Subject: Robot arm for stud welding cells

Hello,

We build stud welding cells and rent them to sheet-metal firms. The machines stay ours, and our own fitters repair them. We need a six-axis robot arm that carries a drawn-arc gun for M3 to M6 studs, complete with the head and its supply line. We expect to take 1,200 a year.

The tables stand nearly all round the arm, over 320 degrees, and the far ones need a reach of 1.7 m from the swivel axis to the wrist centre. The work is up to twenty studs a minute, and a quarter turn should take no more than a second. The head must tilt 80 degrees either way from the forearm's line. We also hang other tools on these arms: allow 20 kg, centred 80 mm in front of the tool flange and 50 mm to the side. The flange is ISO 9409-1-40-4-M6. The front of the arm goes between clamps, so keep it under 200 mm wide, not counting the tool's supply line.

The arm's foot must sit 500 mm above the floor, as on our other cells. Its stand may rest on 600 by 600 mm of floor. The whole machine should stay under 500 kg. We have three-phase 200 V, 2.8 kW, and air at 5 bar. Bring two air lines and sixteen spare signal wires to the elbow. The welder gives 600 A for 30 ms per stud.

The halls are dusty, with spatter and drips. Nothing may fall when the power goes, and the arm must still know its position after a four-week shutdown. If the control fails, it must not wind up its own cables.

A fitter should change the wrist within two hours on site. This is a mid-priced machine: price counts, but so does each hour of standstill.

Regards

The designer's answer:

**What the tables and tools ask of the arm**

The 20 kg tool sets the drives. The flange lies 105 mm in front of the bend axis, so the load sits √(185² + 50²) = 192 mm from it: 20 × 9.81 × 0.192 = 38 N m, plus about 1 N m for the wrist itself. At full stretch I estimate about 380 N m at the elbow and 1,100 N m at the shoulder, links included.

The welding head is lighter, but it pushes. A 25 mm air cylinder at 5 bar gives 245 N, 186 mm from the bend axis, or 46 N m for a moment.

**Reach without a wide arm**

A shoulder 150 mm forward of the swivel, a 760 mm lower arm and a 995 mm forearm set 140 mm above the elbow give 150 + 760 + √(995² + 140²) = 1,915 mm. The surplus over 1.7 m lets the far tables be worked with a bent elbow.

The lower arm stands on one side of the turret. A lower arm with two cheeks would be stiffer, but it needs a second bearing at each joint and encloses the motors. Here the shoulder and elbow reducers have their own angular contact bearings and carry the arm alone. Their motors come out on the left, and the arm's screws are reached from the right.

**Where the wrist motors go**

All three wrist motors could sit behind the elbow and drive through nested tubes. That keeps weight back, but it fills the forearm's middle with shafts and makes the wrist hard to take off. I put the roll motor in the elbow housing and the other two crosswise in the fork. They are 102 mm long, and the fork is 122 mm wide, or 172 mm over its covers. The price is 9.81 × 1.5 × (0.81 + 0.71) = 22 N m at the elbow, which is affordable.

The roll motor and its strain wave gear are hollow, so the wrist's leads run through the axis in a 16 mm liner. That gear has no output bearing. Two 75 × 105 angular contact bearings, back to back, carry the forearm. Their contact lines meet the axis 116 mm apart, so the elbow's peak puts at most 1,350 / 0.116 = 11.6 kN on each.

**Torque, axis by axis**

Efficiency is taken as 0.8 for cycloidal and 0.7 for strain wave gears.

- Swivel: 8.3 × 155 × 0.8 = 1,030 N m, rated 980, peak 2,450. Reaching 170°/s in 0.3 s with the loaded arm stretched out takes an estimated 1,750 N m.
- Shoulder: 13 × 141 × 0.8 = 1,466 N m, rated 1,460, against 1,100.
- Elbow: 5.4 × 121 × 0.8 = 523 N m, rated 515, against 380.
- Roll: 0.95 × 80 × 0.7 = 53 N m, against about 39.
- Bend: the size 20 gear limits it to 40 N m, with 82 at peak, against 39. The gun's 46 N m push uses the peak rating briefly.
- Twist: the size 17 gear allows 22 N m, against 20 × 9.81 × 0.05 = 10.

The belts step up from 30 to 24 teeth, because the small motors have torque to spare and the twist gear needs more than their 6,000 rpm. At 525°/s the twist's mitre gears turn at 7,000 rpm, or 8.8 m/s on a 24 mm pitch circle, so their teeth are spiral and ground.

**Stopping and remembering**

Every motor has a spring-closed brake. At the shoulder it holds 19.6 × 141 = 2,760 N m against 1,100, at the elbow 12.7 × 121 = 1,537 against 380, and at the wrist's axes at least 1.3 × 0.8 × 80 = 83 against 39. The encoders keep their turn counts from a 5.4 Ah lithium pack: 5.4 / (6 × 0.0001) = 9,000 h. The board has a second socket, so a new pack goes in before the old one comes out.

A fixed stop would cost the swivel part of its full turn. Instead, a dog under the turret tips a lever from one polyurethane buffer to the other, so the stop acts just past either limit. I estimate 780 J for the loaded arm at full speed and 52 kN on the dog.

**Iron below, aluminium above**

The base is grey iron, and the turret and lower arm are ductile iron: they are low or near the swivel, where stiffness is worth its weight. From the elbow outward the castings are A356 aluminium.

At 1,200 a year, sand casting suits the large cored shapes. It asks for draft and for about 3 mm on most machined faces. The covers of elbow and fork are simple dishes, so metal moulds pay. Shafts, trunnions and the roll housing are turned steel with ground seats. Brackets are laser-cut. The riser is welded from plate, and its top is faced and drilled afterwards so that welding cannot pull it out of true. Motors, reducers, bearings, seals, belts and the drawn-arc welding gun, which takes M3 to M6 studs, are bought.

**Cables that turn with the arm**

The main harness rises through the swivel's hollow reducer and twists over about half a metre. It then loops past the shoulder, climbs a duct in the lower arm and arches into the elbow housing. The air lines and spare wires end there.

The tool's line stays outside, where spatter can damage it but a fitter can replace it. The welding current heats it like 600 × √(0.03 × 20 / 60) = 60 A, so a 25 mm² core serves. It is clamped at the turret and shoulder, and slides through guides at the elbow and on a post above the forearm.

At the gun, an air slide with 40 mm stroke makes the approach. Dipping the whole arm for each stud would move shoulder, elbow and bend together instead of one light carriage.

**Putting it together, and taking the wrist off**

The base, swivel reducer and turret are joined first and bolted to the riser. The shoulder reducer, lower arm, shoulder motor and elbow unit follow, then the forearm tube. The wrist is built on a bench with its fork, motors and belts.

On site the wrist unit leaves by eight M6 screws, after the tool and its line are taken off and the plugs and earth wire behind the elbow's rear cover are parted. Each axis has reamed holes for a setting pin or gauge, so its zero is found again without measuring. The main gear rooms and the wrist have grease inlets and outlets; the roll gear is greased for life.

**Check against the brief**

- Reach 1.7 m: met, 1,915 mm.
- Tables over 320°: met for the arm, 360°; whether the loop of the tool's line follows it all the way is to be tested.
- Quarter turn in 1 s: met by calculation, 90 / 170 + 0.3 = 0.83 s.
- Twenty studs a minute: to be tested on a real pattern.
- Tilt of 80°: met. The bare wrist does 140°, but the cell's program must stop at 95°, before the head meets the fork. Near that end a large twist bends the conduit sharply at the gun, so the program must use less twist there.
- 20 kg at the stated place: met by calculation for the drives, but only just at the bend axis, with 39 of 40 N m; a supply line that hangs on the tool has to count in the 20 kg. How far the arm sags at full stretch is to be tested.
- Tool flange: met, four M6 on a 40 mm circle, with a 50 mm spigot, 25 mm bore and 6 mm pin.
- Width under 200 mm: met, 172 mm.
- Foot at 500 mm, on 600 × 600 mm of floor: met; the floor plate is 520 mm square, though the riser's top overhangs it by 140 mm at the rear.
- Under 500 kg: met by estimate, 280 + 120 + 10 = 410 kg; to be weighed.
- 200 V and 2.8 kW: the motors suit 200 V. They total 5.6 kW if all work at once, and the swivel's ramp alone ends at 1,750 × 2.97 = 5.2 kW, so the average draw is to be tested. The peaks must be worked out too; either the buyer's supply bears them, which is to be asked, or the controller must soften the ramps.
- Air lines and sixteen wires at the elbow: met, two 6 mm hoses and a 16-pin socket.
- Welding pulse of 600 A: cable sized for it; heating to be tested.
- Dust, spatter and drips: seals, gaskets and drains are provided; to be tested.
- Nothing falls: met for the six axes while the belts are whole. The bend and twist brakes sit before their belts, so a broken belt frees its axis. The manual has these two belts changed every year, a cautious interval until their life is tested, and the tool propped or set down before anyone reaches under it or slackens a belt, which frees the axis too. Missed for the gun's slide, which has no brake and can sink through its 40 mm stroke if the air goes too. It needs a rod lock that springs shut when power or air fails, which adds some weight and length; its release line, and the longer head's room beside the fork and the conduit's post at 80° of tilt, are still to be worked out. The model that follows has neither this lock nor the stops asked for below yet, and both hold up its release.
- Four-week shutdown: met, about a year.
- No wound-up cables: to be tested at the swivel, where a full-speed stop may bruise the dog's slot, which must then be inspected (whether its 3 mm depth bears the 52 kN, and more if the motor still pushes, has to be worked out before release, and the slot deepened if not); missed at the other axes, which rely on the controller's limits alone, so that roll and twist could wind up the wrist's leads or the tool's line. These five need fixed stops, their strength still to be worked out; roll and twist, which now turn 400° and 720°, must give up enough to stay under a full turn.
- Wrist change in two hours: to be tested.
- Price: not costed.

Two more weak spots remain. With shoulder and elbow far back, the conduits bend more tightly than I would like. Their radii there must be checked against the makers' least, and the conduits' lengths or the axes' limits changed if they fall short. When the bare arm is lifted, one eye bolt bears an estimated 195 of its 230 kg. That rating holds only for an upright pull, and the estimate only with the shoulder 100° back and the elbow 15° down, which brings the weight below the bolts. The arm must be lifted in that pose, on a spreader bar with its slings upright, and a plate glued to the turret's left wall, beside the bolt there, says so.

design.py (build123d, millimetres) builds the pieces and their assembly, and ends with product, the parts list, where each made piece names the folder of its shop programs. Its other words: bodies: what moves as one, the first standing still; joins: how the copies of a body hold; joints: a tree, each at 0 in the pose drawn; stops: copies that meet at the end of a range; couples: gears, screws, belts and cables; followers: pushed along until they touch; order: each copy with the way it comes from, and how far; show: about six seconds of the product at work; stands: false if it is held, hung or bolted down; mounted: what a wall, door or bench holds; pushed: stays until it is moved on; yearly: how many are made in a year; spec: the ratings, loads, sizes and flows of such a product; drives: what moves each axis; tools: tool points with their payload; harnesses: wires and cables with their ends, holds and runs, cut to length. Part 1 of 6:

FILE: design.py
"""Six-axis industrial arm with a long forearm, on a welded riser, with a stud welding head."""

import functools
import math
from bisect import bisect
from collections import defaultdict, namedtuple
from itertools import accumulate

from build123d import *


# Each link is drawn in its own frame: x forward, y to the robot's left, z up.
# Across an axis, a place is (y, z) for "X", (x, z) for "Y" and (x, y) for "Z". A cut runs from top to floor.
CENTRE = [(0, 0)]
Bore = namedtuple("Bore", "name axis d top floor at fit cored tilt", defaults=(CENTRE, False, 0, 0))
# Holes are clear, blind, sunk, ream, ream to the point, ream through, tap or tap through; a cut is tilted about y, and holes are swung about z.
Holes = namedtuple("Holes", "name axis d top floor at kind tilt swing", defaults=("clear", 0, 0))
BLIND = {"blind": 118, "ream": 140, "ream to the point": 118, "tap": 140}  # with the angles of their drills
Flat = namedtuple("Flat", "name axis outline top floor tilt", defaults=(0,))
BackFace = namedtuple("BackFace", "name axis d top floor at tilt", defaults=(CENTRE, 0))
Round = namedtuple("Round", "start outer inner", defaults=((),))  # steps along z: (diameter, up to z), or (diameter, z, end diameter)
Motor = namedtuple("Motor", "square flange pilot pilot_high circle screw shaft shoulder reach key stator brake encoder cap hollow", defaults=(0,))
Socket = namedtuple("Socket", "plug at out")
Cycloid = namedtuple("Cycloid", "start seat flange sunk pilot outer circle screws screw carrier teeth cranks output dowels tail", defaults=(0,))
Cup = namedtuple("Cup", "outer wide circle pitch deep boss bore boss_circle boss_screws boss_screw hub hub_high ratio")


class Bearing(namedtuple("Bearing", "bore outer wide")):
    """One ring is pressed, in an N7 seat or on an m5 journal; the other slides in H7 or on g6, so that no press goes through the balls."""

    seat = property(lambda self: self.outer - (0.02 if self.outer > 30 else 0.015))
    journal = property(lambda self: self.bore + (0.02 if self.bore > 50 else 0.015))
    sliding_seat = property(lambda self: self.outer + CLOSE)
    bonded_seat = property(lambda self: self.outer + 0.03)
    sliding_journal = property(lambda self: self.bore - CLOSE)


def polar(r, angle, at=(0, 0)):
    return at[0] + r * math.cos(math.radians(angle)), at[1] + r * math.sin(math.radians(angle))


def circle_of(d, count, first=0, at=(0, 0)):
    return [polar(d / 2, first + 360 * k / count, at) for k in range(count)]


def four(u, v, at=(0, 0)):
    return [(at[0] + a * u, at[1] + b * v) for a, b in ((1, 1), (-1, 1), (-1, -1), (1, -1))]


def corners(*points):
    """An outline is the circles (u, v, radius) that it wraps anticlockwise; here from its corners and their radii."""
    out = []
    for before, (u, v, r), after in zip(points[-1:] + points[:-1], points, points[1:] + points[:1]):
        come, go = math.atan2(v - before[1], u - before[0]), math.atan2(after[1] - v, after[0] - u)
        turn = (go - come + math.pi) % math.tau - math.pi
        r = math.copysign(r, turn)
        out.append((*polar(r / math.cos(turn / 2), math.degrees(come + turn / 2) + 90, (u, v)), r))
    return out


def oblong(u0, u1, v0, v1, r):
    return corners((u0, v0, r), (u1, v0, r), (u1, v1, r), (u0, v1, r))


def grown(outline, by):
    return [(u, v, r + by) for u, v, r in outline]


# ---------------------------------------------------------------- axes
SHOULDER = SHOULDER_X, SHOULDER_Z = 150, 505
LOWER_ARM = 760
ELBOW_OFFSET = 140
FOREARM = 995
FLANGE = 105
SWIVEL, LEAN, ELBOW, BEND = -18, -15, 54, -39
# The controller's limits, the elbow's against the lower arm. They are the bare robot's: with the welding head, the cell's program
# keeps the bend within 95 degrees of straight, short of where the head meets the fork, and uses less twist at that end,
# where the conduit would bend sharply at the gun
LIMITS = {"swivel": (-180, 180), "shoulder": (-110, 155), "elbow": (-145, 80), "roll": (-200, 200), "bend": (-140, 140), "twist": (-360, 360)}

# ---------------------------------------------------------------- shop sizes
PITCH = {3: 0.5, 4: 0.7, 5: 0.8, 6: 1, 8: 1.25, 10: 1.5, 12: 1.75, 14: 1, 16: 2, 36: 1.5, 75: 2}
CLEAR = {3: 3.4, 4: 4.5, 5: 5.5, 6: 6.6, 8: 9, 10: 11, 12: 13.5, 16: 18}
HEAD = {3: 5.5, 4: 7, 5: 8.5, 6: 10, 8: 13, 10: 16, 12: 18, 16: 24}  # ISO 4762
SOCKET = {3: 2.5, 4: 3, 5: 4, 6: 5, 8: 6, 10: 8, 12: 10, 16: 14}
PLAY = 0.04  # comes off a plain pilot
TIGHT = 0.08  # goes onto what is pressed in
CLOSE = 0.01  # the play of what centres a gear set or slides in a bearing
SEATING = 0.02  # comes off the pilots of motors, reducers and the tool flange
LEAD = 0.5  # lead-in chamfer
STOCK = 3  # on the machined faces of castings
DRAFT = 1.5
PRINT = 25  # length of core prints
BACKLASH = 0.1
CLAMP_GAP = 0.2  # a cap stands off its neighbour, so that its screws squeeze the rings between them
# Each axis has a reamed hole in both of its links. A setting pin through the pair gives the encoder its reference: at 0 degrees, but the elbow
# with the forearm in line with the arm; at the twist axis a gauge with two pins bridges the pair
ZERO_PIN, SMALL_ZERO_PIN = 6, 4

# ---------------------------------------------------------------- bought units
SWIVEL_MOTOR = Motor(130, 12, 110, 6, 145, 8, 22, 7, 40, 6, 112, 40, 38, 80)
SHOULDER_MOTOR = SWIVEL_MOTOR._replace(square=180, flange=18, pilot=114.3, circle=200, screw=12, stator=100)
ELBOW_MOTOR = SWIVEL_MOTOR._replace(stator=72)
WRIST_MOTOR = Motor(60, 6, 50, 3, 70, 4, 14, 4.5, 14.3, 5, 56, 26, 20, 40)
ROLL_MOTOR = Motor(80, 8, 70, 3, 90, 5, 28, 4, 22, 5, 42, 22, 20, 62, 22)
MOUTHS = {"Mega-Fit 2x3": (19.2, 13.8, 11), "Micro-Fit 2x3": (10.6, 7.6, 6), "Micro-Fit 2x4": (13.6, 7.6, 6), "Nano-Fit 2x4": (11.8, 7.2, 6)}
BARRELS = {"M40 6": (40, 36), "M12 8": (12, 14)}
POWER_BOXES = {SWIVEL_MOTOR: (60, 113, -65, -23, 24), SHOULDER_MOTOR: (60, 113, -21, 21, 36), ELBOW_MOTOR: (56, 86, -28, -2, 40)}
KEY_HIGH = {2: 0.8, 5: 2, 6: 2.5}  # DIN 6885 keys over their shafts
KEYWAY = {2: 1, 5: 2.3, 6: 2.8}
SHOULDER_GEAR = Cycloid(24, 55, 18, 10, 200, 244, 222, 16, 10, 180, 63, (90, 210, 330),
                        [polar(76, a + b) for a in (30, 150, 270) for b in (-25.5, -8.5, 8.5, 25.5)], [polar(55, 30), polar(55, 150)], 40)
ELBOW_GEAR = Cycloid(24, 50, 16, 0, 156, 190, 174, 16, 8, 140, 54, (90, 270),
                     [polar(48, a + b) for a in (0, 180) for b in (-32, 0, 32)], circle_of(122, 2, 16))
DISCS, CASE_END, CRANK_GEAR, OUTPUT = (38, 60), 75, (72, 82), 84  # from the motor's face
SETBACK = SHOULDER_GEAR.tail + 5  # the shoulder's reducer is 100 long with its tail, and its motor stands so much further back
RING_PINS, PINION_TEETH, PINION_MODULE = 40, 18, 1
SWIVEL_TEETH, CENTRE_TEETH, SWIVEL_MODULE, SWIVEL_STAGE = 24, 104, 1.5, 35.75
SWIVEL_FOOT, SWIVEL_FLANGE, SWIVEL_SEAT, SWIVEL_TOP, SWIVEL_PILOT, SWIVEL_CARRIER = 75, 119, 143, 156, 248, 212
SWIVEL_BODY, SWIVEL_OUTER, CARRIER_TOP = 238, 294, 148
SWIVEL_CASE_SCREWS, SWIVEL_CARRIER_SCREWS, TUBE_SCREWS = circle_of(273, 16, 11.25), circle_of(174, 12, -5), circle_of(82, 4, 45)
CENTRE_WHEEL, CENTRE_BEARING_Z, TUBE_SEAL_Z = (158, 173), 176, 188
BEND_GEAR = Cup(70, 7.5, 62, 50.8, 21.3, 32, 16, 24, 8, 3, 21, 4.7, 100)
TWIST_GEAR = Cup(60, 6.5, 54, 43.2, 21.4, 27.2, 11, 19, 6, 3, 18.8, 4.6, 80)
CUP_BOSS, SHIM = 4, 0.2  # a friction shim under each cup lets its screws hold 225 and 130 N m, against peaks of 82 and 43
ROLL_SEAT, ROLL_FLANGE, ROLL_OUTPUT, ROLL_INPUT, ROLL_RATIO = 140, 149, 161, 106.5, 80
ROLL_CASE_SCREWS, ROLL_OUTPUT_SCREWS, ROLL_INPUT_SCREWS = circle_of(102, 12), circle_of(57, 12), circle_of(35.5, 6, 30)
ROLL_BODY, ROLL_INPUT_D = 90, 42
SLIM_BEARING, CHEEK_BEARING, FLANGE_BEARING = Bearing(60, 78, 10), Bearing(40, 68, 9), Bearing(30, 55, 10)
ROLL_BEARING, INPUT_BEARING, PULLEY_BEARING = Bearing(75, 105, 16), Bearing(8, 16, 5), Bearing(8, 19, 6)
LOCK_NUT, LOCK_NUT_FACE, LOCK_NUT_SLOT = Bearing(75, 98, 13), 88, (8, 3.5)  # DIN 981 KM 15
BEND_SEAL, INPUT_SEAL = Bearing(65, 78, 4), Bearing(10, 19, 4)
# Shims of 0.1 to 0.5, in steps of 0.05, bring each mitre gear to the mounting distance that is marked on it, and so set contact and backlash:
# one under the twist cartridge, and a pair of constant sum on either side of the cross shaft's bearing.
MESH_SHIM = 0.3
SEAL_SHIM, HUB_SHIM, ROLLER_SHIM, CROSS_SHIM = (13, 19, 1), (8, 11, 1), (30, 42, 0.3), (8.1, 11, MESH_SHIM)
PINION_SEAL, TUBE_SEAL, ROLL_SEAL, FLANGE_SEAL = Bearing(40, 62, 7), Bearing(50, 72, 8), Bearing(80, 100, 10), Bearing(50, 58, 4)
SEAL_FLOOR = 16  # of a pinion's seal, from the motor's face
CORD, RING_GROOVE, COPPER_RING = 2.5, 3.4, (6.2, 10, 1)  # O-rings are squeezed by a fifth
BELT_PITCH, BELT_WIDE, BELT_Z, BELT_CORD = 5, 9, 8.5, 0.57  # HTD 5M
MOTOR_TEETH, WRIST_TEETH = 30, 24
BEND_BELT, TWIST_BELT = 500, 700
GROOVE_R, GROOVE_DEEP, GROOVE_TIP = 1.56, 2.16, 0.48  # the groove of an HTD 5M pulley
BUNDLE, SLEEVE, ARM_CONDUIT, CONDUIT = 26, 21, 30, 35
CONDUIT_GUIDE = 38  # a smooth bore, in which the conduit slides
CLAMP_GRIP = {BUNDLE: 24, SLEEVE: 18, ARM_CONDUIT: 29, CONDUIT: 34, CONDUIT_GUIDE: 34}  # under their screws' heads
WRIST_BUNDLE, CLIP_HIGH, INSERT_DEEP, PORT, BULKHEAD_DEEP, BULKHEAD_HIGH = 11.5, 33, 14, 14, 10, 16


def pitch_radius(teeth):
    return teeth * BELT_PITCH / math.tau


def pulley_d(teeth):
    return round(2 * (pitch_radius(teeth) - BELT_CORD), 2)


def belt_groove(teeth):
    """The circles of the groove on x: the rounded tip before it, its root, and the tip after it."""
    root, tip, apart = pulley_d(teeth) / 2 - GROOVE_DEEP + GROOVE_R, pulley_d(teeth) / 2 - GROOVE_TIP + 0.02, GROOVE_R + GROOVE_TIP + 0.02
    angle = math.degrees(math.acos((root ** 2 + tip ** 2 - apart ** 2) / (2 * root * tip)))
    return [(*polar(tip, -angle), GROOVE_TIP), (root, 0, -GROOVE_R), (*polar(tip, angle), GROOVE_TIP)]


def belt_centres(length, teeth):
    free = length - BELT_PITCH * (MOTOR_TEETH + teeth) / 2
    return round((free + math.sqrt(free ** 2 - 8 * (pitch_radius(MOTOR_TEETH) - pitch_radius(teeth)) ** 2)) / 4, 1)


def clamp_screws(bore, at=(0, 0), angle=0):
    """The two screws of a clamp whose bore lies at that angle."""
    return circle_of(bore + 15, 2, angle + 90, at)


def clamp_middle(bore):
    return (bore + 9) / 2


def grooved(d, z, end):
    """The turned steps of a pilot with an O-ring at z."""
    return [(d - PLAY, z - RING_GROOVE / 2), (d - 1.6 * CORD, z + RING_GROOVE / 2), (d - PLAY, end)]


def case_screws(g, at=(0, 0)):
    return circle_of(g.circle, g.screws, at=at)


def motor_seat(name, m, axis, at, face, way):
    return [Bore(f"{name} motor pilot", axis, m.pilot, face, face + way * 8, [at], True, 48),
            Bore(f"{name} pinion seal seat", axis, PINION_SEAL.outer, face + way * 8, face + way * SEAL_FLOOR, [at], True, 44),
            Holes(f"{name} motor screws", axis, m.screw, face, face + way * (1.5 * m.screw + 3), circle_of(m.circle, 4, 45, at), "tap")]


# ---------------------------------------------------------------- riser
RISER, RISER_PLATE, RISER_WALL = 500, 20, 10
RISER_X, RISER_Y, RISER_STOCK = 185, 190, 2
RISER_TOP = oblong(-400, 195, -205, 205, 8)
RISER_FLOOR, ANCHORS = oblong(-260, 260, -260, 260, 20), four(225, 225)
GUIDE_ROD, GUIDE_ROD_AT = (14, 175), (-253, -188)
RATING_PLATE, NOTICE_PLATE, LABEL_THICK = (152, 92), (72, 116), 1
RATING_AT, NOTICES_AT = (-90, -108), [(30, -124), (108, -124)]

# ---------------------------------------------------------------- base
FOOT_BOLTS, FOOT_HIGH = four(130, 167.5), 20
FOOT_DOWEL, FOOT_DOWELS = (12, 24), [(146, 135), (-146, -135)]  # a round pin places the foot, and a diamond pin only turns it
DOWEL_PROUD = 10
RISER_DRAINS = [(-222, 45), (-222, -45), (80, 110), (80, -110)]  # under the connector box and the cable room
RISER_DRILLED = [Holes("drain mouths", "Z", 16, RISER_PLATE + RISER_STOCK, RISER_PLATE - 6, RISER_DRAINS, "blind"),
                 Holes("drains", "Z", 8, RISER_PLATE + RISER_STOCK, 0, RISER_DRAINS)]
RISER_CUTS = [Holes("foot bolts", "Z", 16, RISER_PLATE, 0, FOOT_BOLTS, "tap through"),
              Holes("foot dowels", "Z", FOOT_DOWEL[0], RISER_PLATE, RISER_PLATE + DOWEL_PROUD - FOOT_DOWEL[1], FOOT_DOWELS, "ream to the point")]
BASE_FOOT = oblong(-162, 162, -188, 188, 16)
DRUM_R, DRUM_HIGH, DRUM_WALL, DECK = 172, 157, 15, 55
BOX_REAR, BOX_HALF, BOX_HIGH, TOWER_FRONT, TOWER_HIGH, SWIVEL_ZERO_Z = -280, 92, 150, -243, 225, 203
PANEL, PANEL_THICK = oblong(-86, 86, 1, 148, 6), 4
PANEL_SCREWS = [(side * y, z) for side in (1, -1) for y, z in ((20, 8), (79, 72), (79, 141))]
SIGNAL, POWER = 83, 130  # rectangular connectors of sizes 10 B and 24 B, by the distance of their screws
SOCKETS_AT, SOCKET_SCREWS = {SIGNAL: (-22, 108), POWER: (0, 36)}, {size: four(size / 2, 16) for size in (SIGNAL, POWER)}
CONTACTS = {SIGNAL: [(1.6, 7, 6)], POWER: [(6, 1, 2)] * 2 + [(4, 2, 2)] * 2 + [(1.6, 2, 6)] * 2}  # of each module: diameter, columns, rows
USER_AT, AIR_AT, EARTH_AT = (58, 124), [(58, 102), (58, 80)], (35, 128)
TRAY_SHEET, TRAY_LONG, TRAY_LIP, TRAY_HALF, TRAY_AT = 3, 88, 20, 36, (0, 61)  # battery and board ride on the connector plate
TRAY_HOLES = [(-22, 14), (22, 14)]
TRAY_SCREWS = [(TRAY_AT[0] + side, TRAY_AT[1] + up) for side, up in TRAY_HOLES]
BOARD, BOARD_THICK, BOARD_HOLES, BOARD_X, BOARD_STANDOFF = (46, 60), 1.6, four(18.5, 25.5), 64, 6
BATTERY, BATTERY_X, BATTERY_SCREWS = (30, 52, 16), 22, [(0, -31), (0, 31)]
ANGLE_SHEET, ANGLE_HALF, ANGLE_FOOT, ANGLE_END = 6, 27, 40, 14  # the two harness brackets, each with a clamp near its end
ANGLE_HOLES, BASE_ANGLE, TURRET_ANGLE = [(28, -15), (28, 15)], 86, 103
PAD_X, BASE_ANGLE_Z, BASE_BONDS = -178, 42, [(42, 70), (-42, 70)]  # reached through the connector plate's opening
PAD_SCREWS = [(y, BASE_ANGLE_Z + up) for up, y in ANGLE_HOLES]
TROUGH, DRAIN_ANGLES = DECK + 17, (30, 135)  # what runs in under the skirt leaves through the drum's wall
DECK_HOLES = circle_of(280, 8, 10)  # they hold the casting on the mill, and are then plugged
OUTLET_ANGLE, OUTLET_R, OUTLET_Z, OUTLET_FACE = -20, 97, DECK + 9, 178  # the swivel's grease leaves under the reducer
# The swivel's stop is a lever that the turret's dog tips from one buffer to the other, so it acts 1.5 degrees past either limit.
# Its flank lies flat on the buffer, which takes the 780 J of the loaded arm at full speed in half its thickness; the dog then bears 52 kN
LEVER_HALF, LEVER_THICK, LEVER_Y, LEVER_Z, LEVER_SWING = 20, 40, 180.5, 45, 24
LEVER_HEAD, LEVER_LOBE, LEVER_NECK, LEVER_FILLET = 133.5, 12, 113, 11
LEVER_SIDE = [(LEVER_HALF + LEVER_FILLET, LEVER_NECK, -LEVER_FILLET), (LEVER_HALF, LEVER_HEAD, LEVER_LOBE)]
LEVER = [(0, 0, LEVER_HALF), *LEVER_SIDE, *[(-u, v, r) for u, v, r in LEVER_SIDE[::-1]]]
BUFFER, BUFFER_AT = (60, LEVER_THICK, 45), 80
BUFFER_SEAT = LEVER_HALF + BUFFER[2]
BUTTRESS_Y, BUTTRESS_HIGH = 226, 120
*BUTTRESSES, BUTTRESS_FOOT = (oblong(-half, half, y, BUTTRESS_Y, 6) for half, y in ((112, 110), (130, 187), (130, 165)))
PIVOT_Y, PIVOT = 170, (16, 70)
PIVOT_CHEEKS = [oblong(-24, 24, 160, LEVER_Y - 0.5, 4), oblong(-24, 24, LEVER_Y + LEVER_THICK + 0.5, PIVOT_Y + PIVOT[1], 4)]
BASE_CUTS = [
    Flat("foot", "Z", oblong(-330, 220, -235, 260, 45), -STOCK, 0),
    Bore("seat of the carrier screws", "Z", 198, DECK - 1, DECK + 2, cored=96),
    Holes("carrier screws", "Z", CLEAR[12], DECK + 2, SWIVEL_FOOT + 10, SWIVEL_CARRIER_SCREWS),
    Holes("foot bolts", "Z", CLEAR[16], 0, FOOT_HIGH + 2, FOOT_BOLTS),
    Holes("foot dowels", "Z", FOOT_DOWEL[0], 0, 12, FOOT_DOWELS, "ream"),
    Bore("pedestal", "Z", SWIVEL_BODY + 12, SWIVEL_FOOT + 6 + STOCK, SWIVEL_FOOT + 6, cored=SWIVEL_CARRIER - 10),
    Bore("reducer seat", "Z", SWIVEL_CARRIER, SWIVEL_FOOT + 6, SWIVEL_FOOT, fit=True, cored=96),
    Holes("grease way", "Z", 5, SWIVEL_FOOT, OUTLET_Z, [polar(OUTLET_R, OUTLET_ANGLE)]),
    Bore("foot bolt seats", "Z", 32, FOOT_HIGH + 2, FOOT_HIGH, FOOT_BOLTS)]
BASE_DRILLED = [Holes("deck holes", "Z", 8, TROUGH, DECK, DECK_HOLES, "tap through"),
                *[Holes("drain", "X", 10, DRUM_R + 2, DRUM_R - 28, [(0, TROUGH + 4)], "blind", swing=angle) for angle in DRAIN_ANGLES],
                Holes("swivel zero", "X", ZERO_PIN, BOX_REAR, TOWER_FRONT, [(0, SWIVEL_ZERO_Z)], "ream through"),
                Holes("connector plate screws", "X", 5, BOX_REAR, BOX_REAR + 11, PANEL_SCREWS, "tap"),
                Holes("grease way", "X", 8.5, OUTLET_FACE + 1, OUTLET_R - 2, [(0, OUTLET_Z)], "blind", swing=OUTLET_ANGLE),
                Holes("grease outlet", "X", 10, OUTLET_FACE + 1, OUTLET_FACE - 15, [(0, OUTLET_Z)], "tap", swing=OUTLET_ANGLE),
                Holes("lever pivot's shoulder", "Y", PIVOT[0], PIVOT_Y + PIVOT[1], PIVOT_Y, [(0, LEVER_Z)], "ream to the point"),
                Holes("lever pivot's thread", "Y", 12, PIVOT_Y, DRUM_R - DRUM_WALL - 4, [(0, LEVER_Z)], "tap through"),
                Holes("bracket screws", "X", 6, PAD_X, PAD_X + 10, PAD_SCREWS, "tap"),
                Holes("earth screws", "X", 5, PAD_X, PAD_X + 9, BASE_BONDS, "tap")]
TUBE_PILOT, TUBE_BORE, TUBE_RING_Z, TUBE_TOP = 66, 42, SWIVEL_FOOT + 3.7, 204
CABLE_TUBE = Round(SWIVEL_FOOT - 6, [(96, SWIVEL_FOOT), *grooved(TUBE_PILOT, TUBE_RING_Z, SWIVEL_FOOT + 7.5), (TUBE_SEAL.bore, TUBE_TOP)],
                   [(TUBE_BORE, TUBE_TOP)])
TUBE_LINER = Round(CABLE_TUBE.start - 2, [(TUBE_BORE - 0.5, TUBE_TOP - 20), (TUBE_BORE + TIGHT, TUBE_TOP), (50, TUBE_TOP + 4)],
                   [(39, CABLE_TUBE.start + 4, 36), (36, TUBE_TOP - 2), (36, TUBE_TOP + 4, 42)])
CABLE_TUBE_CUTS = [Holes("flange screws", "Z", CLEAR[5], CABLE_TUBE.start, SWIVEL_FOOT, TUBE_SCREWS)]

# ---------------------------------------------------------------- turret
SKIRT_R, SKIRT_UNDER, SKIRT_TOP = 238, 195, 211
SKIRT = [(0, SWIVEL_SEAT - STOCK), (150, SWIVEL_SEAT - STOCK), (151, 159), (176, 160), (176, SKIRT_UNDER), (SKIRT_R - 3, SKIRT_UNDER),
         (SKIRT_R, SKIRT_UNDER + 3), (SKIRT_R, SKIRT_TOP - 3), (SKIRT_R - 3, SKIRT_TOP), (178, SKIRT_TOP), (168, 214), (0, 221)]
CHEEK_Y, WALL_Y, WELL_Y, HOOD_Y = -85, 92, 75, 72
HOOD = corners((30, 205, 9), (192, 205, 9), (192, 348, 14), (258, 388, 12), (283, 502, 14), (283, 600, 14), (244, 644, 14), (140, 656, 40),
               (55, 622, 60), (8, 540, 60), (8, 400, 30))
HOOD_ROOM = corners((-40, 228, 9), (177, 228, 9), (177, 358, 14), (247, 398, 9), (270, 503, 9), (270, 595, 9), (238, 631, 9), (140, 643, 30),
                    (90, 623, 9), (60, 665, 9), (-40, 665, 9))
RIGHT_WALL = corners((-150, 205, 9), (90, 205, 9), (90, 640, 9), (-84, 486, 30), (-140, 448, 25), (-181, 345, 12), (-181, 238, 12))
LEFT_WALL = corners((-168, 205, 9), (190, 205, 9), (190, 345, 12), (-60, 365, 20), (-135, 365, 12), (-168, 260, 12))
CHEEK_WINDOW = [(-100, 356, 15), (-62, 359, 18)]
CHEEK_POCKET = corners((98, 228, 9), (150, 228, 9), (150, 292, 16), (112, 292, 16))
POCKET_WINDOW = corners((108, 236, 6), (143, 236, 6), (143, 282, 12), (117, 282, 12))
CHEEK_RIB, FRONT_STEP = oblong(164, 190, 206, 346, 6), corners((180, 236, 5), (208, 242, 5), (208, 276, 5), (180, 276, 5))
FRONT_LEDGE = corners((180, 322, 5), (203, 330, 5), (203, 360, 5), (180, 360, 5))
CABLE_WINDOW = oblong(-48, 18, 258, 320, 24)
SLING_HOLE, LUG_HOLE, LUG_PIN, SHOULDER_ZERO, SKIRT_THREAD = (-78, 444), (213, 282), 14, 155, (122, -142)
SKIRT_HOLES = [polar(218, way * angle) for way in (1, -1) for angle in (45, 80, 135)]  # they hold the casting on the mill
DOG_HALF, DOG_HIGH, DOG_GRIP, DOG_SCREWS = 18, 38, 19, [(0, -194), (0, -218)]  # square to the arm, opposite the lever
DOG_KEY = 3  # a slot in the skirt takes the blow off the screws
DOG = oblong(PLAY - DOG_HALF, DOG_HALF - PLAY, -232, -180, 9)
DOG_CUTS = [Holes("screws", "Z", CLEAR[12], SKIRT_UNDER - DOG_HIGH, SKIRT_UNDER + DOG_KEY, DOG_SCREWS),
            Holes("screw heads", "Z", 20, SKIRT_UNDER - DOG_HIGH, SKIRT_UNDER - DOG_GRIP, DOG_SCREWS, "sunk")]
# The bare robot is lifted on a spreader, with the shoulder 100 degrees back and the elbow 15 down. Its centre of mass then hangs
# 125 under the line through the eye bolts, and the nearer one bears 195 of its rated 230 kg.
EYE_BOLTS, EYE_BOSS = [(-108, -81, 538), (-105, 87, 360)], 12  # the lower arm clears the ring, whichever way it tightens
LIFTING_PLATE, LIFTING_AT = (116, 72), (-10, 290)  # it shows this pose and the upright slings, on the left wall
TOP_LUG, FRONT_LUG = oblong(128, 176, 630, 674, 8), corners((180, 258, 8), (230, 268, 8), (230, 297, 8), (180, 302, 8))
SWIVEL_MOTOR_AT, SWIVEL_MOTOR_Z = (-SWIVEL_MODULE * (SWIVEL_TEETH + CENTRE_TEETH) / 2, 0), 240
SHOULDER_GEAR_Y = CHEEK_Y + SHOULDER_GEAR.seat
SHOULDER_MOTOR_Y = SHOULDER_GEAR_Y + SETBACK
HOUSING_WEB = corners((200, 420, 9), (255, 420, 5), (275, 503, 9), (275, 570, 5), (200, 570, 9))  # from the reducer's housing to the hood
CABLE_HOLE = 56  # a slit grommet sheds what falls into the well, and lets the harness twist in its lip
EXIT_AT, EXIT_Y, EXIT_ANGLE = (52, 260), -136, 65  # where the arm's conduit leaves the turret
CLAMP_PEDESTAL = corners((20, 204, 9), (100, 204, 9), (94, 266, 12), (62, 308, 12), (22, 308, 9))
PEDESTAL_PANELS = [corners((14, 217, 3), (45, 217, 3), (45, 227, 3), (14, 249, 3)), corners((53, 217, 3), (69, 217, 3), (69, 243, 3), (53, 231, 3)),
                   oblong(77, 108, 217, 238, 3)]  # sunk between a forked rib and an upright one
LOUVRE_Y, LOUVRE_SHEET, LOUVRE_SCREWS = -180, 1.5, [(-125, 234), (-50, 234)]
REAR_CLAMP_X, REAR_CLAMP_AT = -176, (-83, 278)
SWIVEL_GREASE, SHOULDER_OUTLET, TURRET_BONDS = (36, 54), (SHOULDER_X - 115, -24), [(-10, -38), (12, -38)]
# The harness is clamped high on the swivel axis, so that half a turn twists it over 510 mm
AXIS_CLAMP_Z, WALL_EAR, WALL_CLAMP_AT = 570, oblong(-24, 60, 520, 602, 10), (-8, 412)
ANGLE_X = clamp_middle(BUNDLE) + ANGLE_SHEET
BRACKET_SCREWS = [(ANGLE_X - x, AXIS_CLAMP_Z + z) for x, z in ANGLE_HOLES]
BRACKET_CLAMP_SCREWS = {BASE_ANGLE: clamp_screws(BUNDLE, (0, BASE_ANGLE - ANGLE_END), 90), TURRET_ANGLE: clamp_screws(BUNDLE, (0, WELL_Y))}
TURRET_CUTS = [
    Bore("reducer face", "Z", SWIVEL_OUTER + 14, SWIVEL_SEAT - STOCK, SWIVEL_SEAT, cored=SWIVEL_PILOT - 14),
    Bore("reducer pilot", "Z", SWIVEL_PILOT, SWIVEL_SEAT, SWIVEL_TOP + 2, fit=True, cored=SWIVEL_PILOT - 12),
    Holes("swivel reducer screws", "Z", 12, SWIVEL_SEAT, SWIVEL_SEAT + 24, SWIVEL_CASE_SCREWS, "tap"),
    Flat("slot for the dog", "Z", oblong(-DOG_HALF, DOG_HALF, -SKIRT_R - 12, -179, 8.5), SKIRT_UNDER, SKIRT_UNDER + DOG_KEY),
    Bore("bearing boss", "Z", 110, CENTRE_BEARING_Z - STOCK, CENTRE_BEARING_Z, cored=54),
    Bore("centre gear bearing seat", "Z", SLIM_BEARING.bonded_seat, CENTRE_BEARING_Z, CENTRE_BEARING_Z + SLIM_BEARING.wide, fit=True, cored=54),
    Bore("tube seal seat", "Z", TUBE_SEAL.outer, CENTRE_BEARING_Z + SLIM_BEARING.wide, TUBE_SEAL_Z + TUBE_SEAL.wide, fit=True, cored=54),
    Flat("motor pad", "Z", oblong(-260, -8, -67, 67, 32), SWIVEL_MOTOR_Z + STOCK, SWIVEL_MOTOR_Z),
    *motor_seat("swivel", SWIVEL_MOTOR, "Z", SWIVEL_MOTOR_AT, SWIVEL_MOTOR_Z, -1),
    Holes("earth screws", "Z", 5, SWIVEL_MOTOR_Z, SWIVEL_MOTOR_Z - 9, TURRET_BONDS, "tap"),
    Holes("grease way", "Z", 5, SWIVEL_MOTOR_Z, 194, [SWIVEL_GREASE]),
    Holes("grease inlet", "Z", 6, SWIVEL_MOTOR_Z, SWIVEL_MOTOR_Z - 9, [SWIVEL_GREASE], "tap"),
    *[cut for x, y, z in EYE_BOLTS
      for cut in (Bore("eye bolt seat", "Z", 30, z + 5, z, [(x, y)]), Holes("eye bolt", "Z", 10, z, z - 20, [(x, y)], "tap"))],
    Bore("shoulder reducer face", "Y", SHOULDER_GEAR.outer + 10, -WALL_Y, CHEEK_Y, [SHOULDER], cored=186),
    Bore("shoulder reducer pilot", "Y", SHOULDER_GEAR.pilot, CHEEK_Y, SHOULDER_GEAR_Y - 23, [SHOULDER], True, 186),
    Holes("shoulder reducer screws", "Y", 10, CHEEK_Y, CHEEK_Y + 20, case_screws(SHOULDER_GEAR, SHOULDER), "tap"),
    Flat("clamp pad", "Y", oblong(8, 112, 226, 318, 11), EXIT_Y - STOCK, EXIT_Y),
    Holes("clamp screws", "Y", 6, EXIT_Y, EXIT_Y + 14, clamp_screws(ARM_CONDUIT, EXIT_AT, EXIT_ANGLE), "tap"),
    Bore("cover bosses", "Y", 26, LOUVRE_Y - 1, LOUVRE_Y + LOUVRE_SHEET, LOUVRE_SCREWS),
    Holes("cover screws", "Y", 5, LOUVRE_Y + LOUVRE_SHEET, LOUVRE_Y + 13, LOUVRE_SCREWS, "tap"),
    Bore("shoulder motor face", "Y", 226, SHOULDER_MOTOR_Y + STOCK, SHOULDER_MOTOR_Y, [SHOULDER], cored=44),
    *motor_seat("shoulder", SHOULDER_MOTOR, "Y", SHOULDER, SHOULDER_MOTOR_Y, -1)]
TURRET_DRILLED = [Holes("skirt holes", "Z", 6.6, 216, 190, SKIRT_HOLES), Holes("sling hole", "Y", 16, -WALL_Y - 5, -WELL_Y, [SLING_HOLE]),
                  Holes("lug hole", "Y", LUG_PIN, CHEEK_Y - 4, HOOD_Y, [LUG_HOLE]),
                  Holes("dog screws", "Z", 12, SKIRT_UNDER, SKIRT_TOP, DOG_SCREWS, "tap through"),
                  Holes("shoulder grease outlet", "X", 6, SHOULDER_OUTLET[0] - 1, SHOULDER_OUTLET[0] + 19, [(SHOULDER_OUTLET[1], SHOULDER_Z)],
                        "tap through"),
                  Holes("spare thread", "Z", 6, SKIRT_UNDER, SKIRT_TOP, [SKIRT_THREAD], "tap through"),
                  Holes("shoulder zero", "Y", LUG_PIN, CHEEK_Y - 4, HOOD_Y, [(SHOULDER_X, SHOULDER_Z + SHOULDER_ZERO)], "ream through"),
                  Holes("swivel zero", "X", ZERO_PIN, -SKIRT_R, 10 - SKIRT_R, [(0, SWIVEL_ZERO_Z)], "ream to the point"),
                  Holes("bracket and clamp screws", "Y", 6, -WALL_Y, -WELL_Y, BRACKET_SCREWS + clamp_screws(SLEEVE, WALL_CLAMP_AT, 90), "tap through"),
                  Holes("rear clamp screws", "X", 6, REAR_CLAMP_X, REAR_CLAMP_X + 14, clamp_screws(CONDUIT, REAR_CLAMP_AT), "tap")]
LOUVRE_FACE = [(-156, 222), (34, 222), (34, 329), (-122, 329)]
LOUVRE_DEEP = 84
LOUVRE, LOUVRES = (50, 8, 3), [(x, 246 + 13 * k) for x in (-82, -20) for k in range(6)]
PINION_BORE = [(SWIVEL_MOTOR.shaft, SWIVEL_MOTOR.reach), (CLEAR[6], OUTPUT - 1)]
SWIVEL_PINION = Round(8, [(PINION_SEAL.bore, 44), (PINION_SEAL.bore, 48, 31), (31, 66), (SWIVEL_MODULE * (SWIVEL_TEETH + 2), OUTPUT - 1)],
                      PINION_BORE)
ARM_PINION = Round(8, [(PINION_SEAL.bore, 46), (PINION_MODULE * (PINION_TEETH + 2), 52), (15, 69), (PINION_MODULE * (PINION_TEETH + 2), OUTPUT - 1)],
                   PINION_BORE)
SHOULDER_PINION = Round(8, [ARM_PINION.outer[0], (30, 46 + SETBACK), *[(d, to + SETBACK) for d, to in ARM_PINION.outer[1:]]],
                        [PINION_BORE[0], (CLEAR[6], OUTPUT - 1 + SETBACK)])
PINION_KEYWAY = 34

# ---------------------------------------------------------------- lower arm
ARM_INNER, ARM_PARTING, ARM_OUTER, ARM_WALL = 106, 128, 191, 12  # to the robot's right
ARM_ROWS = [(z, -half, half, ARM_INNER, high, (9, 9), ARM_PARTING) for z, half, high in (
    (-106, 106, 150), (2, 106, 152), (55, 97, 176), (120, 77, 190), (200, 71, 191), (520, 64, 190), (600, 66, 176), (690, 77, 158), (758, 85, 151),
    (845, 85, 148))]
DUCT = 130, 530
DUCT_ENDS = [(z, oblong(-half, half, 9 - ARM_OUTER, -ARM_INNER - ARM_WALL, 22)) for z, half in ((DUCT[0] + 25, 60), (DUCT[1] - 8, 52))]
HUB_FLOOR, HEAD_FLOOR = -140, -136
HUB_SCOOP = [(0, 0, 93), (46, DUCT[0] - 14, 14), (-46, DUCT[0] - 14, 14)]
HEAD_SCOOP = [(0, LOWER_ARM, 71), (-38, DUCT[1] + 14, 14), (38, DUCT[1] + 14, 14)]
ARM_FACE, HUB_SEAT, HEAD_SEAT = -108, SHOULDER_GEAR_Y - OUTPUT, -112
HEAD_SCREWS = [(x, LOWER_ARM + z) for x, z in ELBOW_GEAR.output]
# One length of conduit runs from the turret to the arm's head. It swings across the duct's wide mouth, which eases its bend at the shoulder's limits.
HEAD_CLAMP_AT, ELBOW_ZERO = (0, 556), 118
DRESS_SCREWS, ARM_THREAD = [(-33, 142), (33, 142)], (-45, 215)
BRACKET_PAD, TOOLING_PAD = oblong(-47, 47, 131, 154, 9), oblong(-32, 32, 494, 518, 9)
ARM_BONDS = [(42, 546), (-42, 546)]
ARM_AXES = [(0, 0), (0, LOWER_ARM)]
# Grease goes in over a crank of the shoulder's reducer and over the elbow's pinion, and leaves on the motors' sides
ARM_GREASE = [polar(64, -30), ARM_AXES[1]]
# A round and a diamond pin place each reducer. Their four holes and both seats' floors are cut in one clamping, which gives the arm its length
# and keeps its axes parallel; the seats' walls only lead the carriers onto the pins
ARM_DOWEL, SEAT_ROOM = (8, 20), 0.3
ARM_DOWELS = [SHOULDER_GEAR.dowels, [(x, LOWER_ARM + z) for x, z in ELBOW_GEAR.dowels]]
ARM_CUTS = [
    Bore("hub face", "Y", SHOULDER_GEAR.pilot + 8, -ARM_INNER + STOCK, ARM_FACE),
    Bore("shoulder reducer seat", "Y", SHOULDER_GEAR.carrier + SEAT_ROOM, ARM_FACE, HUB_SEAT, fit=True),
    Bore("head face", "Y", ELBOW_GEAR.pilot + 8, -ARM_INNER + STOCK, ARM_FACE, [(0, LOWER_ARM)]),
    Bore("elbow reducer seat", "Y", ELBOW_GEAR.carrier + SEAT_ROOM, ARM_FACE, HEAD_SEAT, [(0, LOWER_ARM)], True),
    Bore("shoulder zero", "Y", LUG_PIN, 1 - ARM_INNER, -ARM_INNER - 6, [(0, SHOULDER_ZERO)], True),
    Holes("elbow zero", "Y", ZERO_PIN, 1 - ARM_INNER, HEAD_FLOOR, [(0, LOWER_ARM - ELBOW_ZERO)], "ream through"),
    *[cut for seat, floor, screws, axis, dowels, inlet in zip((HUB_SEAT, HEAD_SEAT), (HUB_FLOOR, HEAD_FLOOR), (SHOULDER_GEAR.output, HEAD_SCREWS),
                                                              ARM_AXES, ARM_DOWELS, ARM_GREASE) for cut in (
        Bore("room for the pinion screw", "Y", 30, seat, seat - 8, [axis]),
        Holes("dowels", "Y", ARM_DOWEL[0], seat, seat - ARM_DOWEL[1] / 2 - 1, dowels, "ream"),
        Bore("output screw heads", "Y", 20, floor, floor + 12, screws),
        Holes("output screws", "Y", CLEAR[12], floor + 12, seat, screws),
        Holes("grease way", "Y", 5, floor, seat, [inlet]),
        Holes("grease inlet", "Y", 6, floor, floor + 9, [inlet], "tap"))],
    Holes("clamp screws", "Y", 6, HEAD_FLOOR, HEAD_FLOOR + 14, clamp_screws(ARM_CONDUIT, HEAD_CLAMP_AT, 90), "tap"),
    Flat("bracket pad", "Y", oblong(-58, 58, 120, 164, 11), -ARM_OUTER - 1 - STOCK, -ARM_OUTER - 1),
    Flat("tooling pad", "Y", oblong(-44, 44, 484, 528, 11), -ARM_OUTER - 1 - STOCK, -ARM_OUTER - 1),
    Bore("spare thread's seat", "Y", 14, -ARM_OUTER - 1, -ARM_OUTER + 1, [ARM_THREAD]),
    Holes("spare thread", "Y", 6, -ARM_OUTER + 1, -ARM_OUTER + 11, [ARM_THREAD], "tap through"),
    Holes("earth screws", "Y", 5, HEAD_FLOOR, HEAD_FLOOR + 9, ARM_BONDS, "tap"),
    Holes("bracket screws", "Y", 6, -ARM_OUTER - 1, -ARM_OUTER + 10, DRESS_SCREWS, "tap through")]
# These hold the casting on the router, and are then plugged
ARM_TOOLING = [Holes("tooling holes", "Y", 8, 1 - ARM_INNER, floor, [(-x, z), (x, z)], "tap through")
               for floor, x, z in ((HUB_FLOOR, 46, 112), (HEAD_FLOOR, 36, 650))]
RIM_FRONT, RIM_BOTTOM, RIM_Y = 106, -105.3, -123
ARM_DRILLED = [Holes("front rim thread", "X", 6, RIM_FRONT, RIM_FRONT - 10, [(RIM_Y, 0)], "tap"),
               Holes("bottom rim thread", "Z", 6, RIM_BOTTOM, RIM_BOTTOM + 10, [(0, RIM_Y)], "tap")]
SHOULDER_BRACKET, DRESS_SHEET, SHOULDER_CLAMP_AT = [(0, 5, 45), (33, 142, 11), (-33, 142, 11)], 6, (0, 5)

# ---------------------------------------------------------------- elbow housing
BARREL = [(0, 0, 105), (-68, 12, 72)]
BARREL_RIGHT, BARREL_LEFT, BARREL_DRAFT = -78, 90, 3
ELBOW_MOTOR_Y = HEAD_SEAT + OUTPUT
CASING_FRONT, CASING_REAR, CASING_HALF, CASING_WALL = 172, -55, 88, 7
CASING = corners((CASING_FRONT + 5, 64, 17), (CASING_FRONT + 5, 215, 17), (38, 215, 40), (CASING_REAR - 5, 174, 17), (CASING_REAR - 5, 50, 17),
                 (90, 52, 17))
CASING_ROOM = corners((152, 69, 10), (152, 207, 10), (40, 207, 34), (CASING_REAR + 10, 171, 10), (CASING_REAR + 10, 58, 10), (90, 60, 10))
ROLL_AT = (0, ELBOW_OFFSET)
SLOPE, SLOPE_Z, FRAME_SCREWS = -23, 186, four(13, 35, (58, 0))
GLAND_AT, GLAND_THREAD, GLAND_BORE, SPARE_THREAD = (129, 104), 36, 29, (78, 84)
# The gland's ball joint is locked leaning away from the elbow's axis, so that the conduit bends the same way there over the whole range
GLAND_BALL, GLAND_SOCKET = 22, Pos(0, 0, 8) * Rot(0, 0, 45) * Rot(0, 25, 0)
ELBOW_USER_AT, ELBOW_AIR_AT = (-26, 140), [(0, 126), (0, 156)]  # on the left side, within reach of the rear hatch
ELBOW_BONDS, ELBOW_OUTLET, ELBOW_OUTLET_Z = [(-63, 137), (63, 137)], (0, ELBOW_MOTOR_Y - 22), -104
MOTOR_COVER_SCREWS, MOTOR_COVER_HIGH = [(0, 92), (-126, 22), (0, -92), (92, 0)], 54
REAR_COVER, REAR_COVER_HIGH = corners((-76, 97, 34), (76, 97, 34), (76, 170, 24), (-76, 170, 24)), 38
REAR_COVER_SCREWS = [(-63, 156), (63, 156), (-62, 118), (62, 118)]
COVER_LAND, COVER_STOCK = 4, 1.5
COLLAR_SCREWS, COLLAR_DOWEL = circle_of(130, 8, 22.5), (0, 65)  # the dowel clocks the roll's zero hole to the casting
ELBOW_CUTS = [
    Bore("reducer face", "Y", ELBOW_GEAR.outer + 6, -CASING_HALF, BARREL_RIGHT, cored=144),
    Bore("reducer pilot", "Y", ELBOW_GEAR.pilot, BARREL_RIGHT, ELBOW_MOTOR_Y - 23, fit=True, cored=44),
    Holes("reducer screws", "Y", 8, BARREL_RIGHT, BARREL_RIGHT + 17, case_screws(ELBOW_GEAR), "tap"),
    Bore("gland face", "Y", 60, -CASING_HALF - 4 - STOCK, -CASING_HALF - 4, [GLAND_AT]),
    Holes("gland thread", "Y", GLAND_THREAD, -CASING_HALF - 4, -CASING_HALF + CASING_WALL + 2, [GLAND_AT], "tap through"),
    Flat("motor cover face", "Y", grown(BARREL, 40), BARREL_LEFT + STOCK, BARREL_LEFT),
    Holes("top motor cover screw", "Y", 5, BARREL_LEFT, CASING_HALF - CASING_WALL, MOTOR_COVER_SCREWS[:1], "tap through"),
    Holes("motor cover screws", "Y", 5, BARREL_LEFT, BARREL_LEFT - 10, MOTOR_COVER_SCREWS[1:], "tap"),
    Bore("motor face", "Y", 168, ELBOW_MOTOR_Y + STOCK, ELBOW_MOTOR_Y, cored=44),
    *motor_seat("elbow", ELBOW_MOTOR, "Y", (0, 0), ELBOW_MOTOR_Y, -1),
    Holes("user socket", "Y", PORT + 0.5, CASING_HALF, CASING_HALF - CASING_WALL - 1, [ELBOW_USER_AT]),
    Holes("air outlets", "Y", PORT, CASING_HALF, CASING_HALF - CASING_WALL - 1, ELBOW_AIR_AT, "tap through"),
    Flat("front face", "X", oblong(-130, 130, 22, 258, 42), CASING_FRONT + 5, CASING_FRONT),
    Bore("roll housing seat", "X", 116, CASING_FRONT, 146, [ROLL_AT], True, 106),
    Holes("collar screws", "X", 5, CASING_FRONT, CASING_FRONT - 11, [(y, ELBOW_OFFSET + z) for y, z in COLLAR_SCREWS], "tap"),
    Holes("collar dowel", "X", 5, CASING_FRONT, CASING_FRONT - 8, [(COLLAR_DOWEL[0], ELBOW_OFFSET + COLLAR_DOWEL[1])], "ream"),
    Flat("rear cover face", "X", oblong(-102, 102, 95, 192, 11), CASING_REAR - 5, CASING_REAR),
    Holes("rear cover screws", "X", 5, CASING_REAR, CASING_REAR + 10, REAR_COVER_SCREWS, "tap"),
    Holes("earth screws", "X", 5, CASING_REAR, CASING_REAR + 10, ELBOW_BONDS, "tap"),
    Flat("frame pad", "Z", oblong(20, 98, -62, 62, 11), SLOPE_Z + 4, SLOPE_Z, SLOPE),
    Holes("frame screws", "Z", 6, SLOPE_Z, SLOPE_Z - 14, FRAME_SCREWS, "tap through", SLOPE)]
BARREL_THREAD_Y, BARREL_THREAD_R, BARREL_THREAD_TILT, CASING_SCREWS = -15, 104.8, 21, [(-34, 120), (-34, 140)]
ELBOW_DRILLED = [Holes("barrel thread", "X", 6, BARREL_THREAD_R, BARREL_THREAD_R - 10, [(BARREL_THREAD_Y, 0)], "tap through", BARREL_THREAD_TILT),
                 Holes("casing screws", "Y", 5, -CASING_HALF, -CASING_HALF + CASING_WALL, CASING_SCREWS, "tap through"),
                 Holes("grease outlet", "Z", 6, ELBOW_OUTLET_Z, ELBOW_OUTLET_Z + 27, [ELBOW_OUTLET], "tap"),
                 Holes("elbow zero", "Y", ZERO_PIN, BARREL_RIGHT - STOCK, BARREL_RIGHT + 2, [(-ELBOW_ZERO, 0)], "ream to the point"),
                 Holes("spare thread", "Y", 6, -CASING_HALF, -CASING_HALF + CASING_WALL, [SPARE_THREAD], "tap through")]
FRAME_Y, FRAME_LEG, FRAME_STRIP, FRAME_LOW, FRAME_CLAMP_AT = -228, (-15, 80), 36, -45, (32, -5)
FRAME_END, FRAME_BEND = 50, 8
FRAME_WINDOW, FRAME_NOTCH = oblong(-2, 67, 42, 160, 12), oblong(-60, FRAME_STRIP, -196, 90, 12)

# ---------------------------------------------------------------- roll drive
COLLAR_END, SNOUT_D, SNOUT_END, WEB_X, WEB_SEAT, ROLL_ZERO_X = 190, 120, 270, 300, 90, 200
# The forearm hangs on a matched pair of angular contact bearings alone, back to back, on two spacers that are ground to one length.
# The nut preloads the inner rings against the shaft's shoulder, and the cap clamps the outer ones in the steel housing.
# Their lines of contact meet the axis 116 apart: the elbow's peak torque puts 10 kN on each, 0.4 of its static rating.
ROLL_BEARINGS = 178, 252
SPACER_X, ROLL_SHOULDER = ROLL_BEARINGS[0] + ROLL_BEARING.wide, ROLL_BEARINGS[1] + ROLL_BEARING.wide
ROLL_CAP_END, ROLL_CAP_SCREWS = SNOUT_END + ROLL_SEAL.wide, circle_of(112, 12, 15)
ROLL_CAP_GAP = 0.7  # the cap still clamps a matched pair whose rings are as narrow as their standard allows
INNER_SPACER, OUTER_SPACER = (Round(SPACER_X, [(outer, ROLL_BEARINGS[1])], [(bore, ROLL_BEARINGS[1])])
                              for bore, outer in ((ROLL_BEARING.bore + 0.2, 83), (97, ROLL_BEARING.outer - 0.2)))

ROLL_CAP = Round(ROLL_SHOULDER, [(ROLL_BEARING.outer - PLAY, SNOUT_END + ROLL_CAP_GAP), (SNOUT_D, ROLL_CAP_END)],
                 [(96, SNOUT_END), (ROLL_SEAL.outer, ROLL_CAP_END)])
ROLL_CAP_CUTS = [Holes("screws", "Z", CLEAR[3], ROLL_CAP_END, SNOUT_END, ROLL_CAP_SCREWS)]
ROLL_HOUSING = Round(ROLL_FLANGE, [(116 - PLAY, CASING_FRONT), (146, COLLAR_END), (SNOUT_D, SNOUT_END)],
                     [(ROLL_BODY, ROLL_OUTPUT + 2), (LOCK_NUT.outer + 2, ROLL_BEARINGS[0]), (ROLL_BEARING.sliding_seat, SNOUT_END)])
ROLL_HOUSING_CUTS = [Holes("reducer screws", "Z", 4, ROLL_FLANGE, ROLL_FLANGE + 9, ROLL_CASE_SCREWS, "tap"),
                     Holes("collar screws", "Z", CLEAR[5], CASING_FRONT, COLLAR_END, COLLAR_SCREWS),
                     Holes("collar screw heads", "Z", 9.5, COLLAR_END, COLLAR_END - 7, COLLAR_SCREWS, "sunk"),
                     Holes("cap screws", "Z", 3, SNOUT_END, SNOUT_END - 8, ROLL_CAP_SCREWS, "tap")]
ROLL_HOUSING_DRILLED = [Holes("roll zero", "X", SMALL_ZERO_PIN, SNOUT_D / 2, SNOUT_D / 2 - 4, [(0, ROLL_ZERO_X)], "ream to the point"),
                        Holes("collar dowel", "Z", 5, CASING_FRONT, CASING_FRONT + 6, [COLLAR_DOWEL], "ream")]
WEB_SCREWS, WEB_DOWEL, LINER_D, LINER_BORE = circle_of(80, 8, 22.5), (39, 0), 19, 16
NUT_THREAD_END = ROLL_BEARINGS[0] - 3
ROLL_SHAFT = Round(ROLL_OUTPUT, [(LOCK_NUT.bore, NUT_THREAD_END), (72, ROLL_BEARINGS[0] + 1.5), (ROLL_BEARING.journal, SPACER_X + 4),
                                 (ROLL_BEARING.bore - 0.5, ROLL_BEARINGS[1] - 4), (ROLL_BEARING.journal, ROLL_SHOULDER),
                                 (ROLL_SEAL.bore, ROLL_CAP_END + 2), (WEB_SEAT, WEB_X)],
                   [(38, ROLL_OUTPUT + 2), (LINER_D + 0.5, ROLL_OUTPUT + 7), (66, WEB_X)])
ROLL_SHAFT_CUTS = [Holes("output screws", "Z", CLEAR[4], ROLL_OUTPUT, ROLL_OUTPUT + 7, ROLL_OUTPUT_SCREWS),
                   Holes("tube screws", "Z", 6, WEB_X, WEB_X - 12, WEB_SCREWS, "tap"),
                   Holes("dowel", "Z", 6, WEB_X, WEB_X - 9, [WEB_DOWEL], "ream")]
# A motor with a hollow shaft drives the reducer directly; the wrist's leads pass through both in a liner that stands still.
ROLL_MOTOR_X, ROLL_SCREW_X = 82, ROLL_SEAT - 8
ROLL_MOTOR_END = ROLL_MOTOR_X - ROLL_MOTOR.stator - ROLL_MOTOR.brake - ROLL_MOTOR.encoder
MOTOR_FLANGE = Round(ROLL_MOTOR_X, [(114, ROLL_SEAT)], [(ROLL_MOTOR.pilot, ROLL_MOTOR_X + 16), (ROLL_BODY, ROLL_SEAT)])
MOTOR_FLANGE_CUTS = [Holes("reducer screw heads", "Z", 8, ROLL_MOTOR_X, ROLL_SCREW_X, ROLL_CASE_SCREWS, "sunk"),
                     Holes("motor screws", "Z", ROLL_MOTOR.screw, ROLL_MOTOR_X, ROLL_MOTOR_X + 11, circle_of(ROLL_MOTOR.circle, 4, 45), "tap"),
                     Holes("reducer screws", "Z", CLEAR[4], ROLL_SEAT, ROLL_SCREW_X, ROLL_CASE_SCREWS)]
ROLL_HUB = Round(ROLL_INPUT - 14, [(48, ROLL_INPUT + 3)], [(ROLL_MOTOR.shaft, ROLL_INPUT), (ROLL_INPUT_D, ROLL_INPUT + 3)])
ROLL_HUB_CUTS = [Holes("screws", "Z", CLEAR[3], ROLL_HUB.start, ROLL_INPUT, ROLL_INPUT_SCREWS)]
LINER = Round(ROLL_MOTOR_END - 4, [(48, ROLL_MOTOR_END), (LINER_D, ROLL_OUTPUT + 9)], [(LINER_BORE, ROLL_OUTPUT + 9)])
LINER_SCREWS = circle_of(40, 3, 90)
LINER_CUTS = [Holes("flange screws", "Z", CLEAR[3], LINER.start, ROLL_MOTOR_END, LINER_SCREWS)]

# ---------------------------------------------------------------- forearm
TUBE_ENDS, TUBE_D, TUBE_WALL, WEB = (192, 462), (144, 128), 8, 10
FORK_SCREWS, FORK_DOWEL, FORK_PILOT, FORK_FLANGE = circle_of(110, 8, 22.5), (55, 0), 96, 12
TUBE_CUTS = [
    Bore("rear face", "X", 164, TUBE_ENDS[0] - STOCK, TUBE_ENDS[0], cored=118),
    Bore("web boss", "X", 112, WEB_X - 5 - STOCK, WEB_X - 5, cored=54),
    Bore("shaft seat", "X", WEB_SEAT + PLAY, WEB_X - 5, WEB_X, fit=True, cored=54),
    Bore("cable way", "X", 64, WEB_X, WEB_X + WEB + STOCK + 1, cored=54),
    BackFace("seat of the shaft screws", "X", 93, WEB_X + WEB, WEB_X + WEB + STOCK + 1),
    Holes("shaft screws", "X", CLEAR[6], WEB_X, WEB_X + WEB, WEB_SCREWS),
    Holes("shaft dowel", "X", 6, WEB_X, WEB_X + WEB, [WEB_DOWEL], "ream through"),
    Bore("front face", "X", 148, TUBE_ENDS[1] + STOCK, TUBE_ENDS[1], cored=86),
    Bore("fork pilot", "X", FORK_PILOT, TUBE_ENDS[1], TUBE_ENDS[1] - 30, fit=True, cored=88),
    Holes("fork screws", "X", 6, TUBE_ENDS[1], TUBE_ENDS[1] - 15, FORK_SCREWS, "tap"),
    Holes("fork dowel", "X", 6, TUBE_ENDS[1], TUBE_ENDS[1] - 9, [FORK_DOWEL], "ream")]
TUBE_PAD_X, TUBE_PAD_Y = TUBE_ENDS[1] - 11, -64.8
TUBE_PAD_SCREWS = [(TUBE_PAD_X, z) for z in (-12, 12)]
TUBE_DRILLED = [Holes("roll zero", "Y", SMALL_ZERO_PIN, TUBE_D[0] / 2, SNOUT_D / 2, [(ROLL_ZERO_X, 0)], "ream through"),
                Holes("pad screws", "Y", 4, TUBE_PAD_Y, TUBE_PAD_Y + 8, TUBE_PAD_SCREWS, "tap")]
NECK_ROWS = [(x, -high, high, -wide, wide, n, 0)
             for x, high, wide, n in ((TUBE_ENDS[1] + 6, 63, 63, 2), (490, 61, 61, 2), (560, 47, 50, 2.4), (610, 44, 50, 3.2), (670, 43, 50, 4))]
FORK_SIDE, FORK_HALF, FORK_GAP, CROTCH = [(655, 0, 47), (FOREARM, 0, 50)], 61, 49, 858
BEND_MOTOR_X, TWIST_MOTOR_X = (FOREARM - belt_centres(belt, WRIST_TEETH) for belt in (BEND_BELT, TWIST_BELT))
PLATE_SCREWS = [(-40, -12), (-40, 12), (40, -12), (40, 12)]
MOTOR_PLATE, MOTOR_PLATE_THICK = oblong(-49, 49, -32, 32, 5), 4
MOTOR_PULLEY = Round(WRIST_MOTOR.shoulder, [(26, 7), (52, 8.2), (pulley_d(MOTOR_TEETH), 18.5)], [(WRIST_MOTOR.shaft, 14.5), (22, 18.5)])
SIDE_COVER_HIGH = 25
SIDE_SCREWS = [(x, way * z) for x, z in ((645, 38), (762, 40.5), (868, 41.5), (950, 42)) for way in (1, -1)]
CHEEK_SCREWS, CHEEK_PILOT = circle_of(77, 6), 66
# The wrist's two bearings are set against each other. A DIN 988 shim under the retainer is picked to take up their end play and nip them by 0.1,
# and the outer ring stays off the floor of its seat
CHEEK_SHIM, CHEEK_FLOOR = (55, CHEEK_BEARING.outer, 0.3), FORK_HALF - CHEEK_BEARING.wide - 1
CHEEK_BEARING_Y = FORK_HALF - CHEEK_SHIM[2] - CHEEK_BEARING.wide
FORK_CLIP_AT, FORK_BOND, BEND_ZERO = (634, 0), (640, -17), (0, 38.5)
POST_AT, POST_LEAN, POST_HIGH, POST_SCREW, POST_NECK = (754, 54), -10, 182, 10, 8
POST_Y = -18  # toward the conduit's side, so that the conduit passes the post when the head swings back
POST_FOOT = polar(math.hypot(*POST_AT), math.degrees(math.atan2(POST_AT[1], POST_AT[0])) + POST_LEAN)
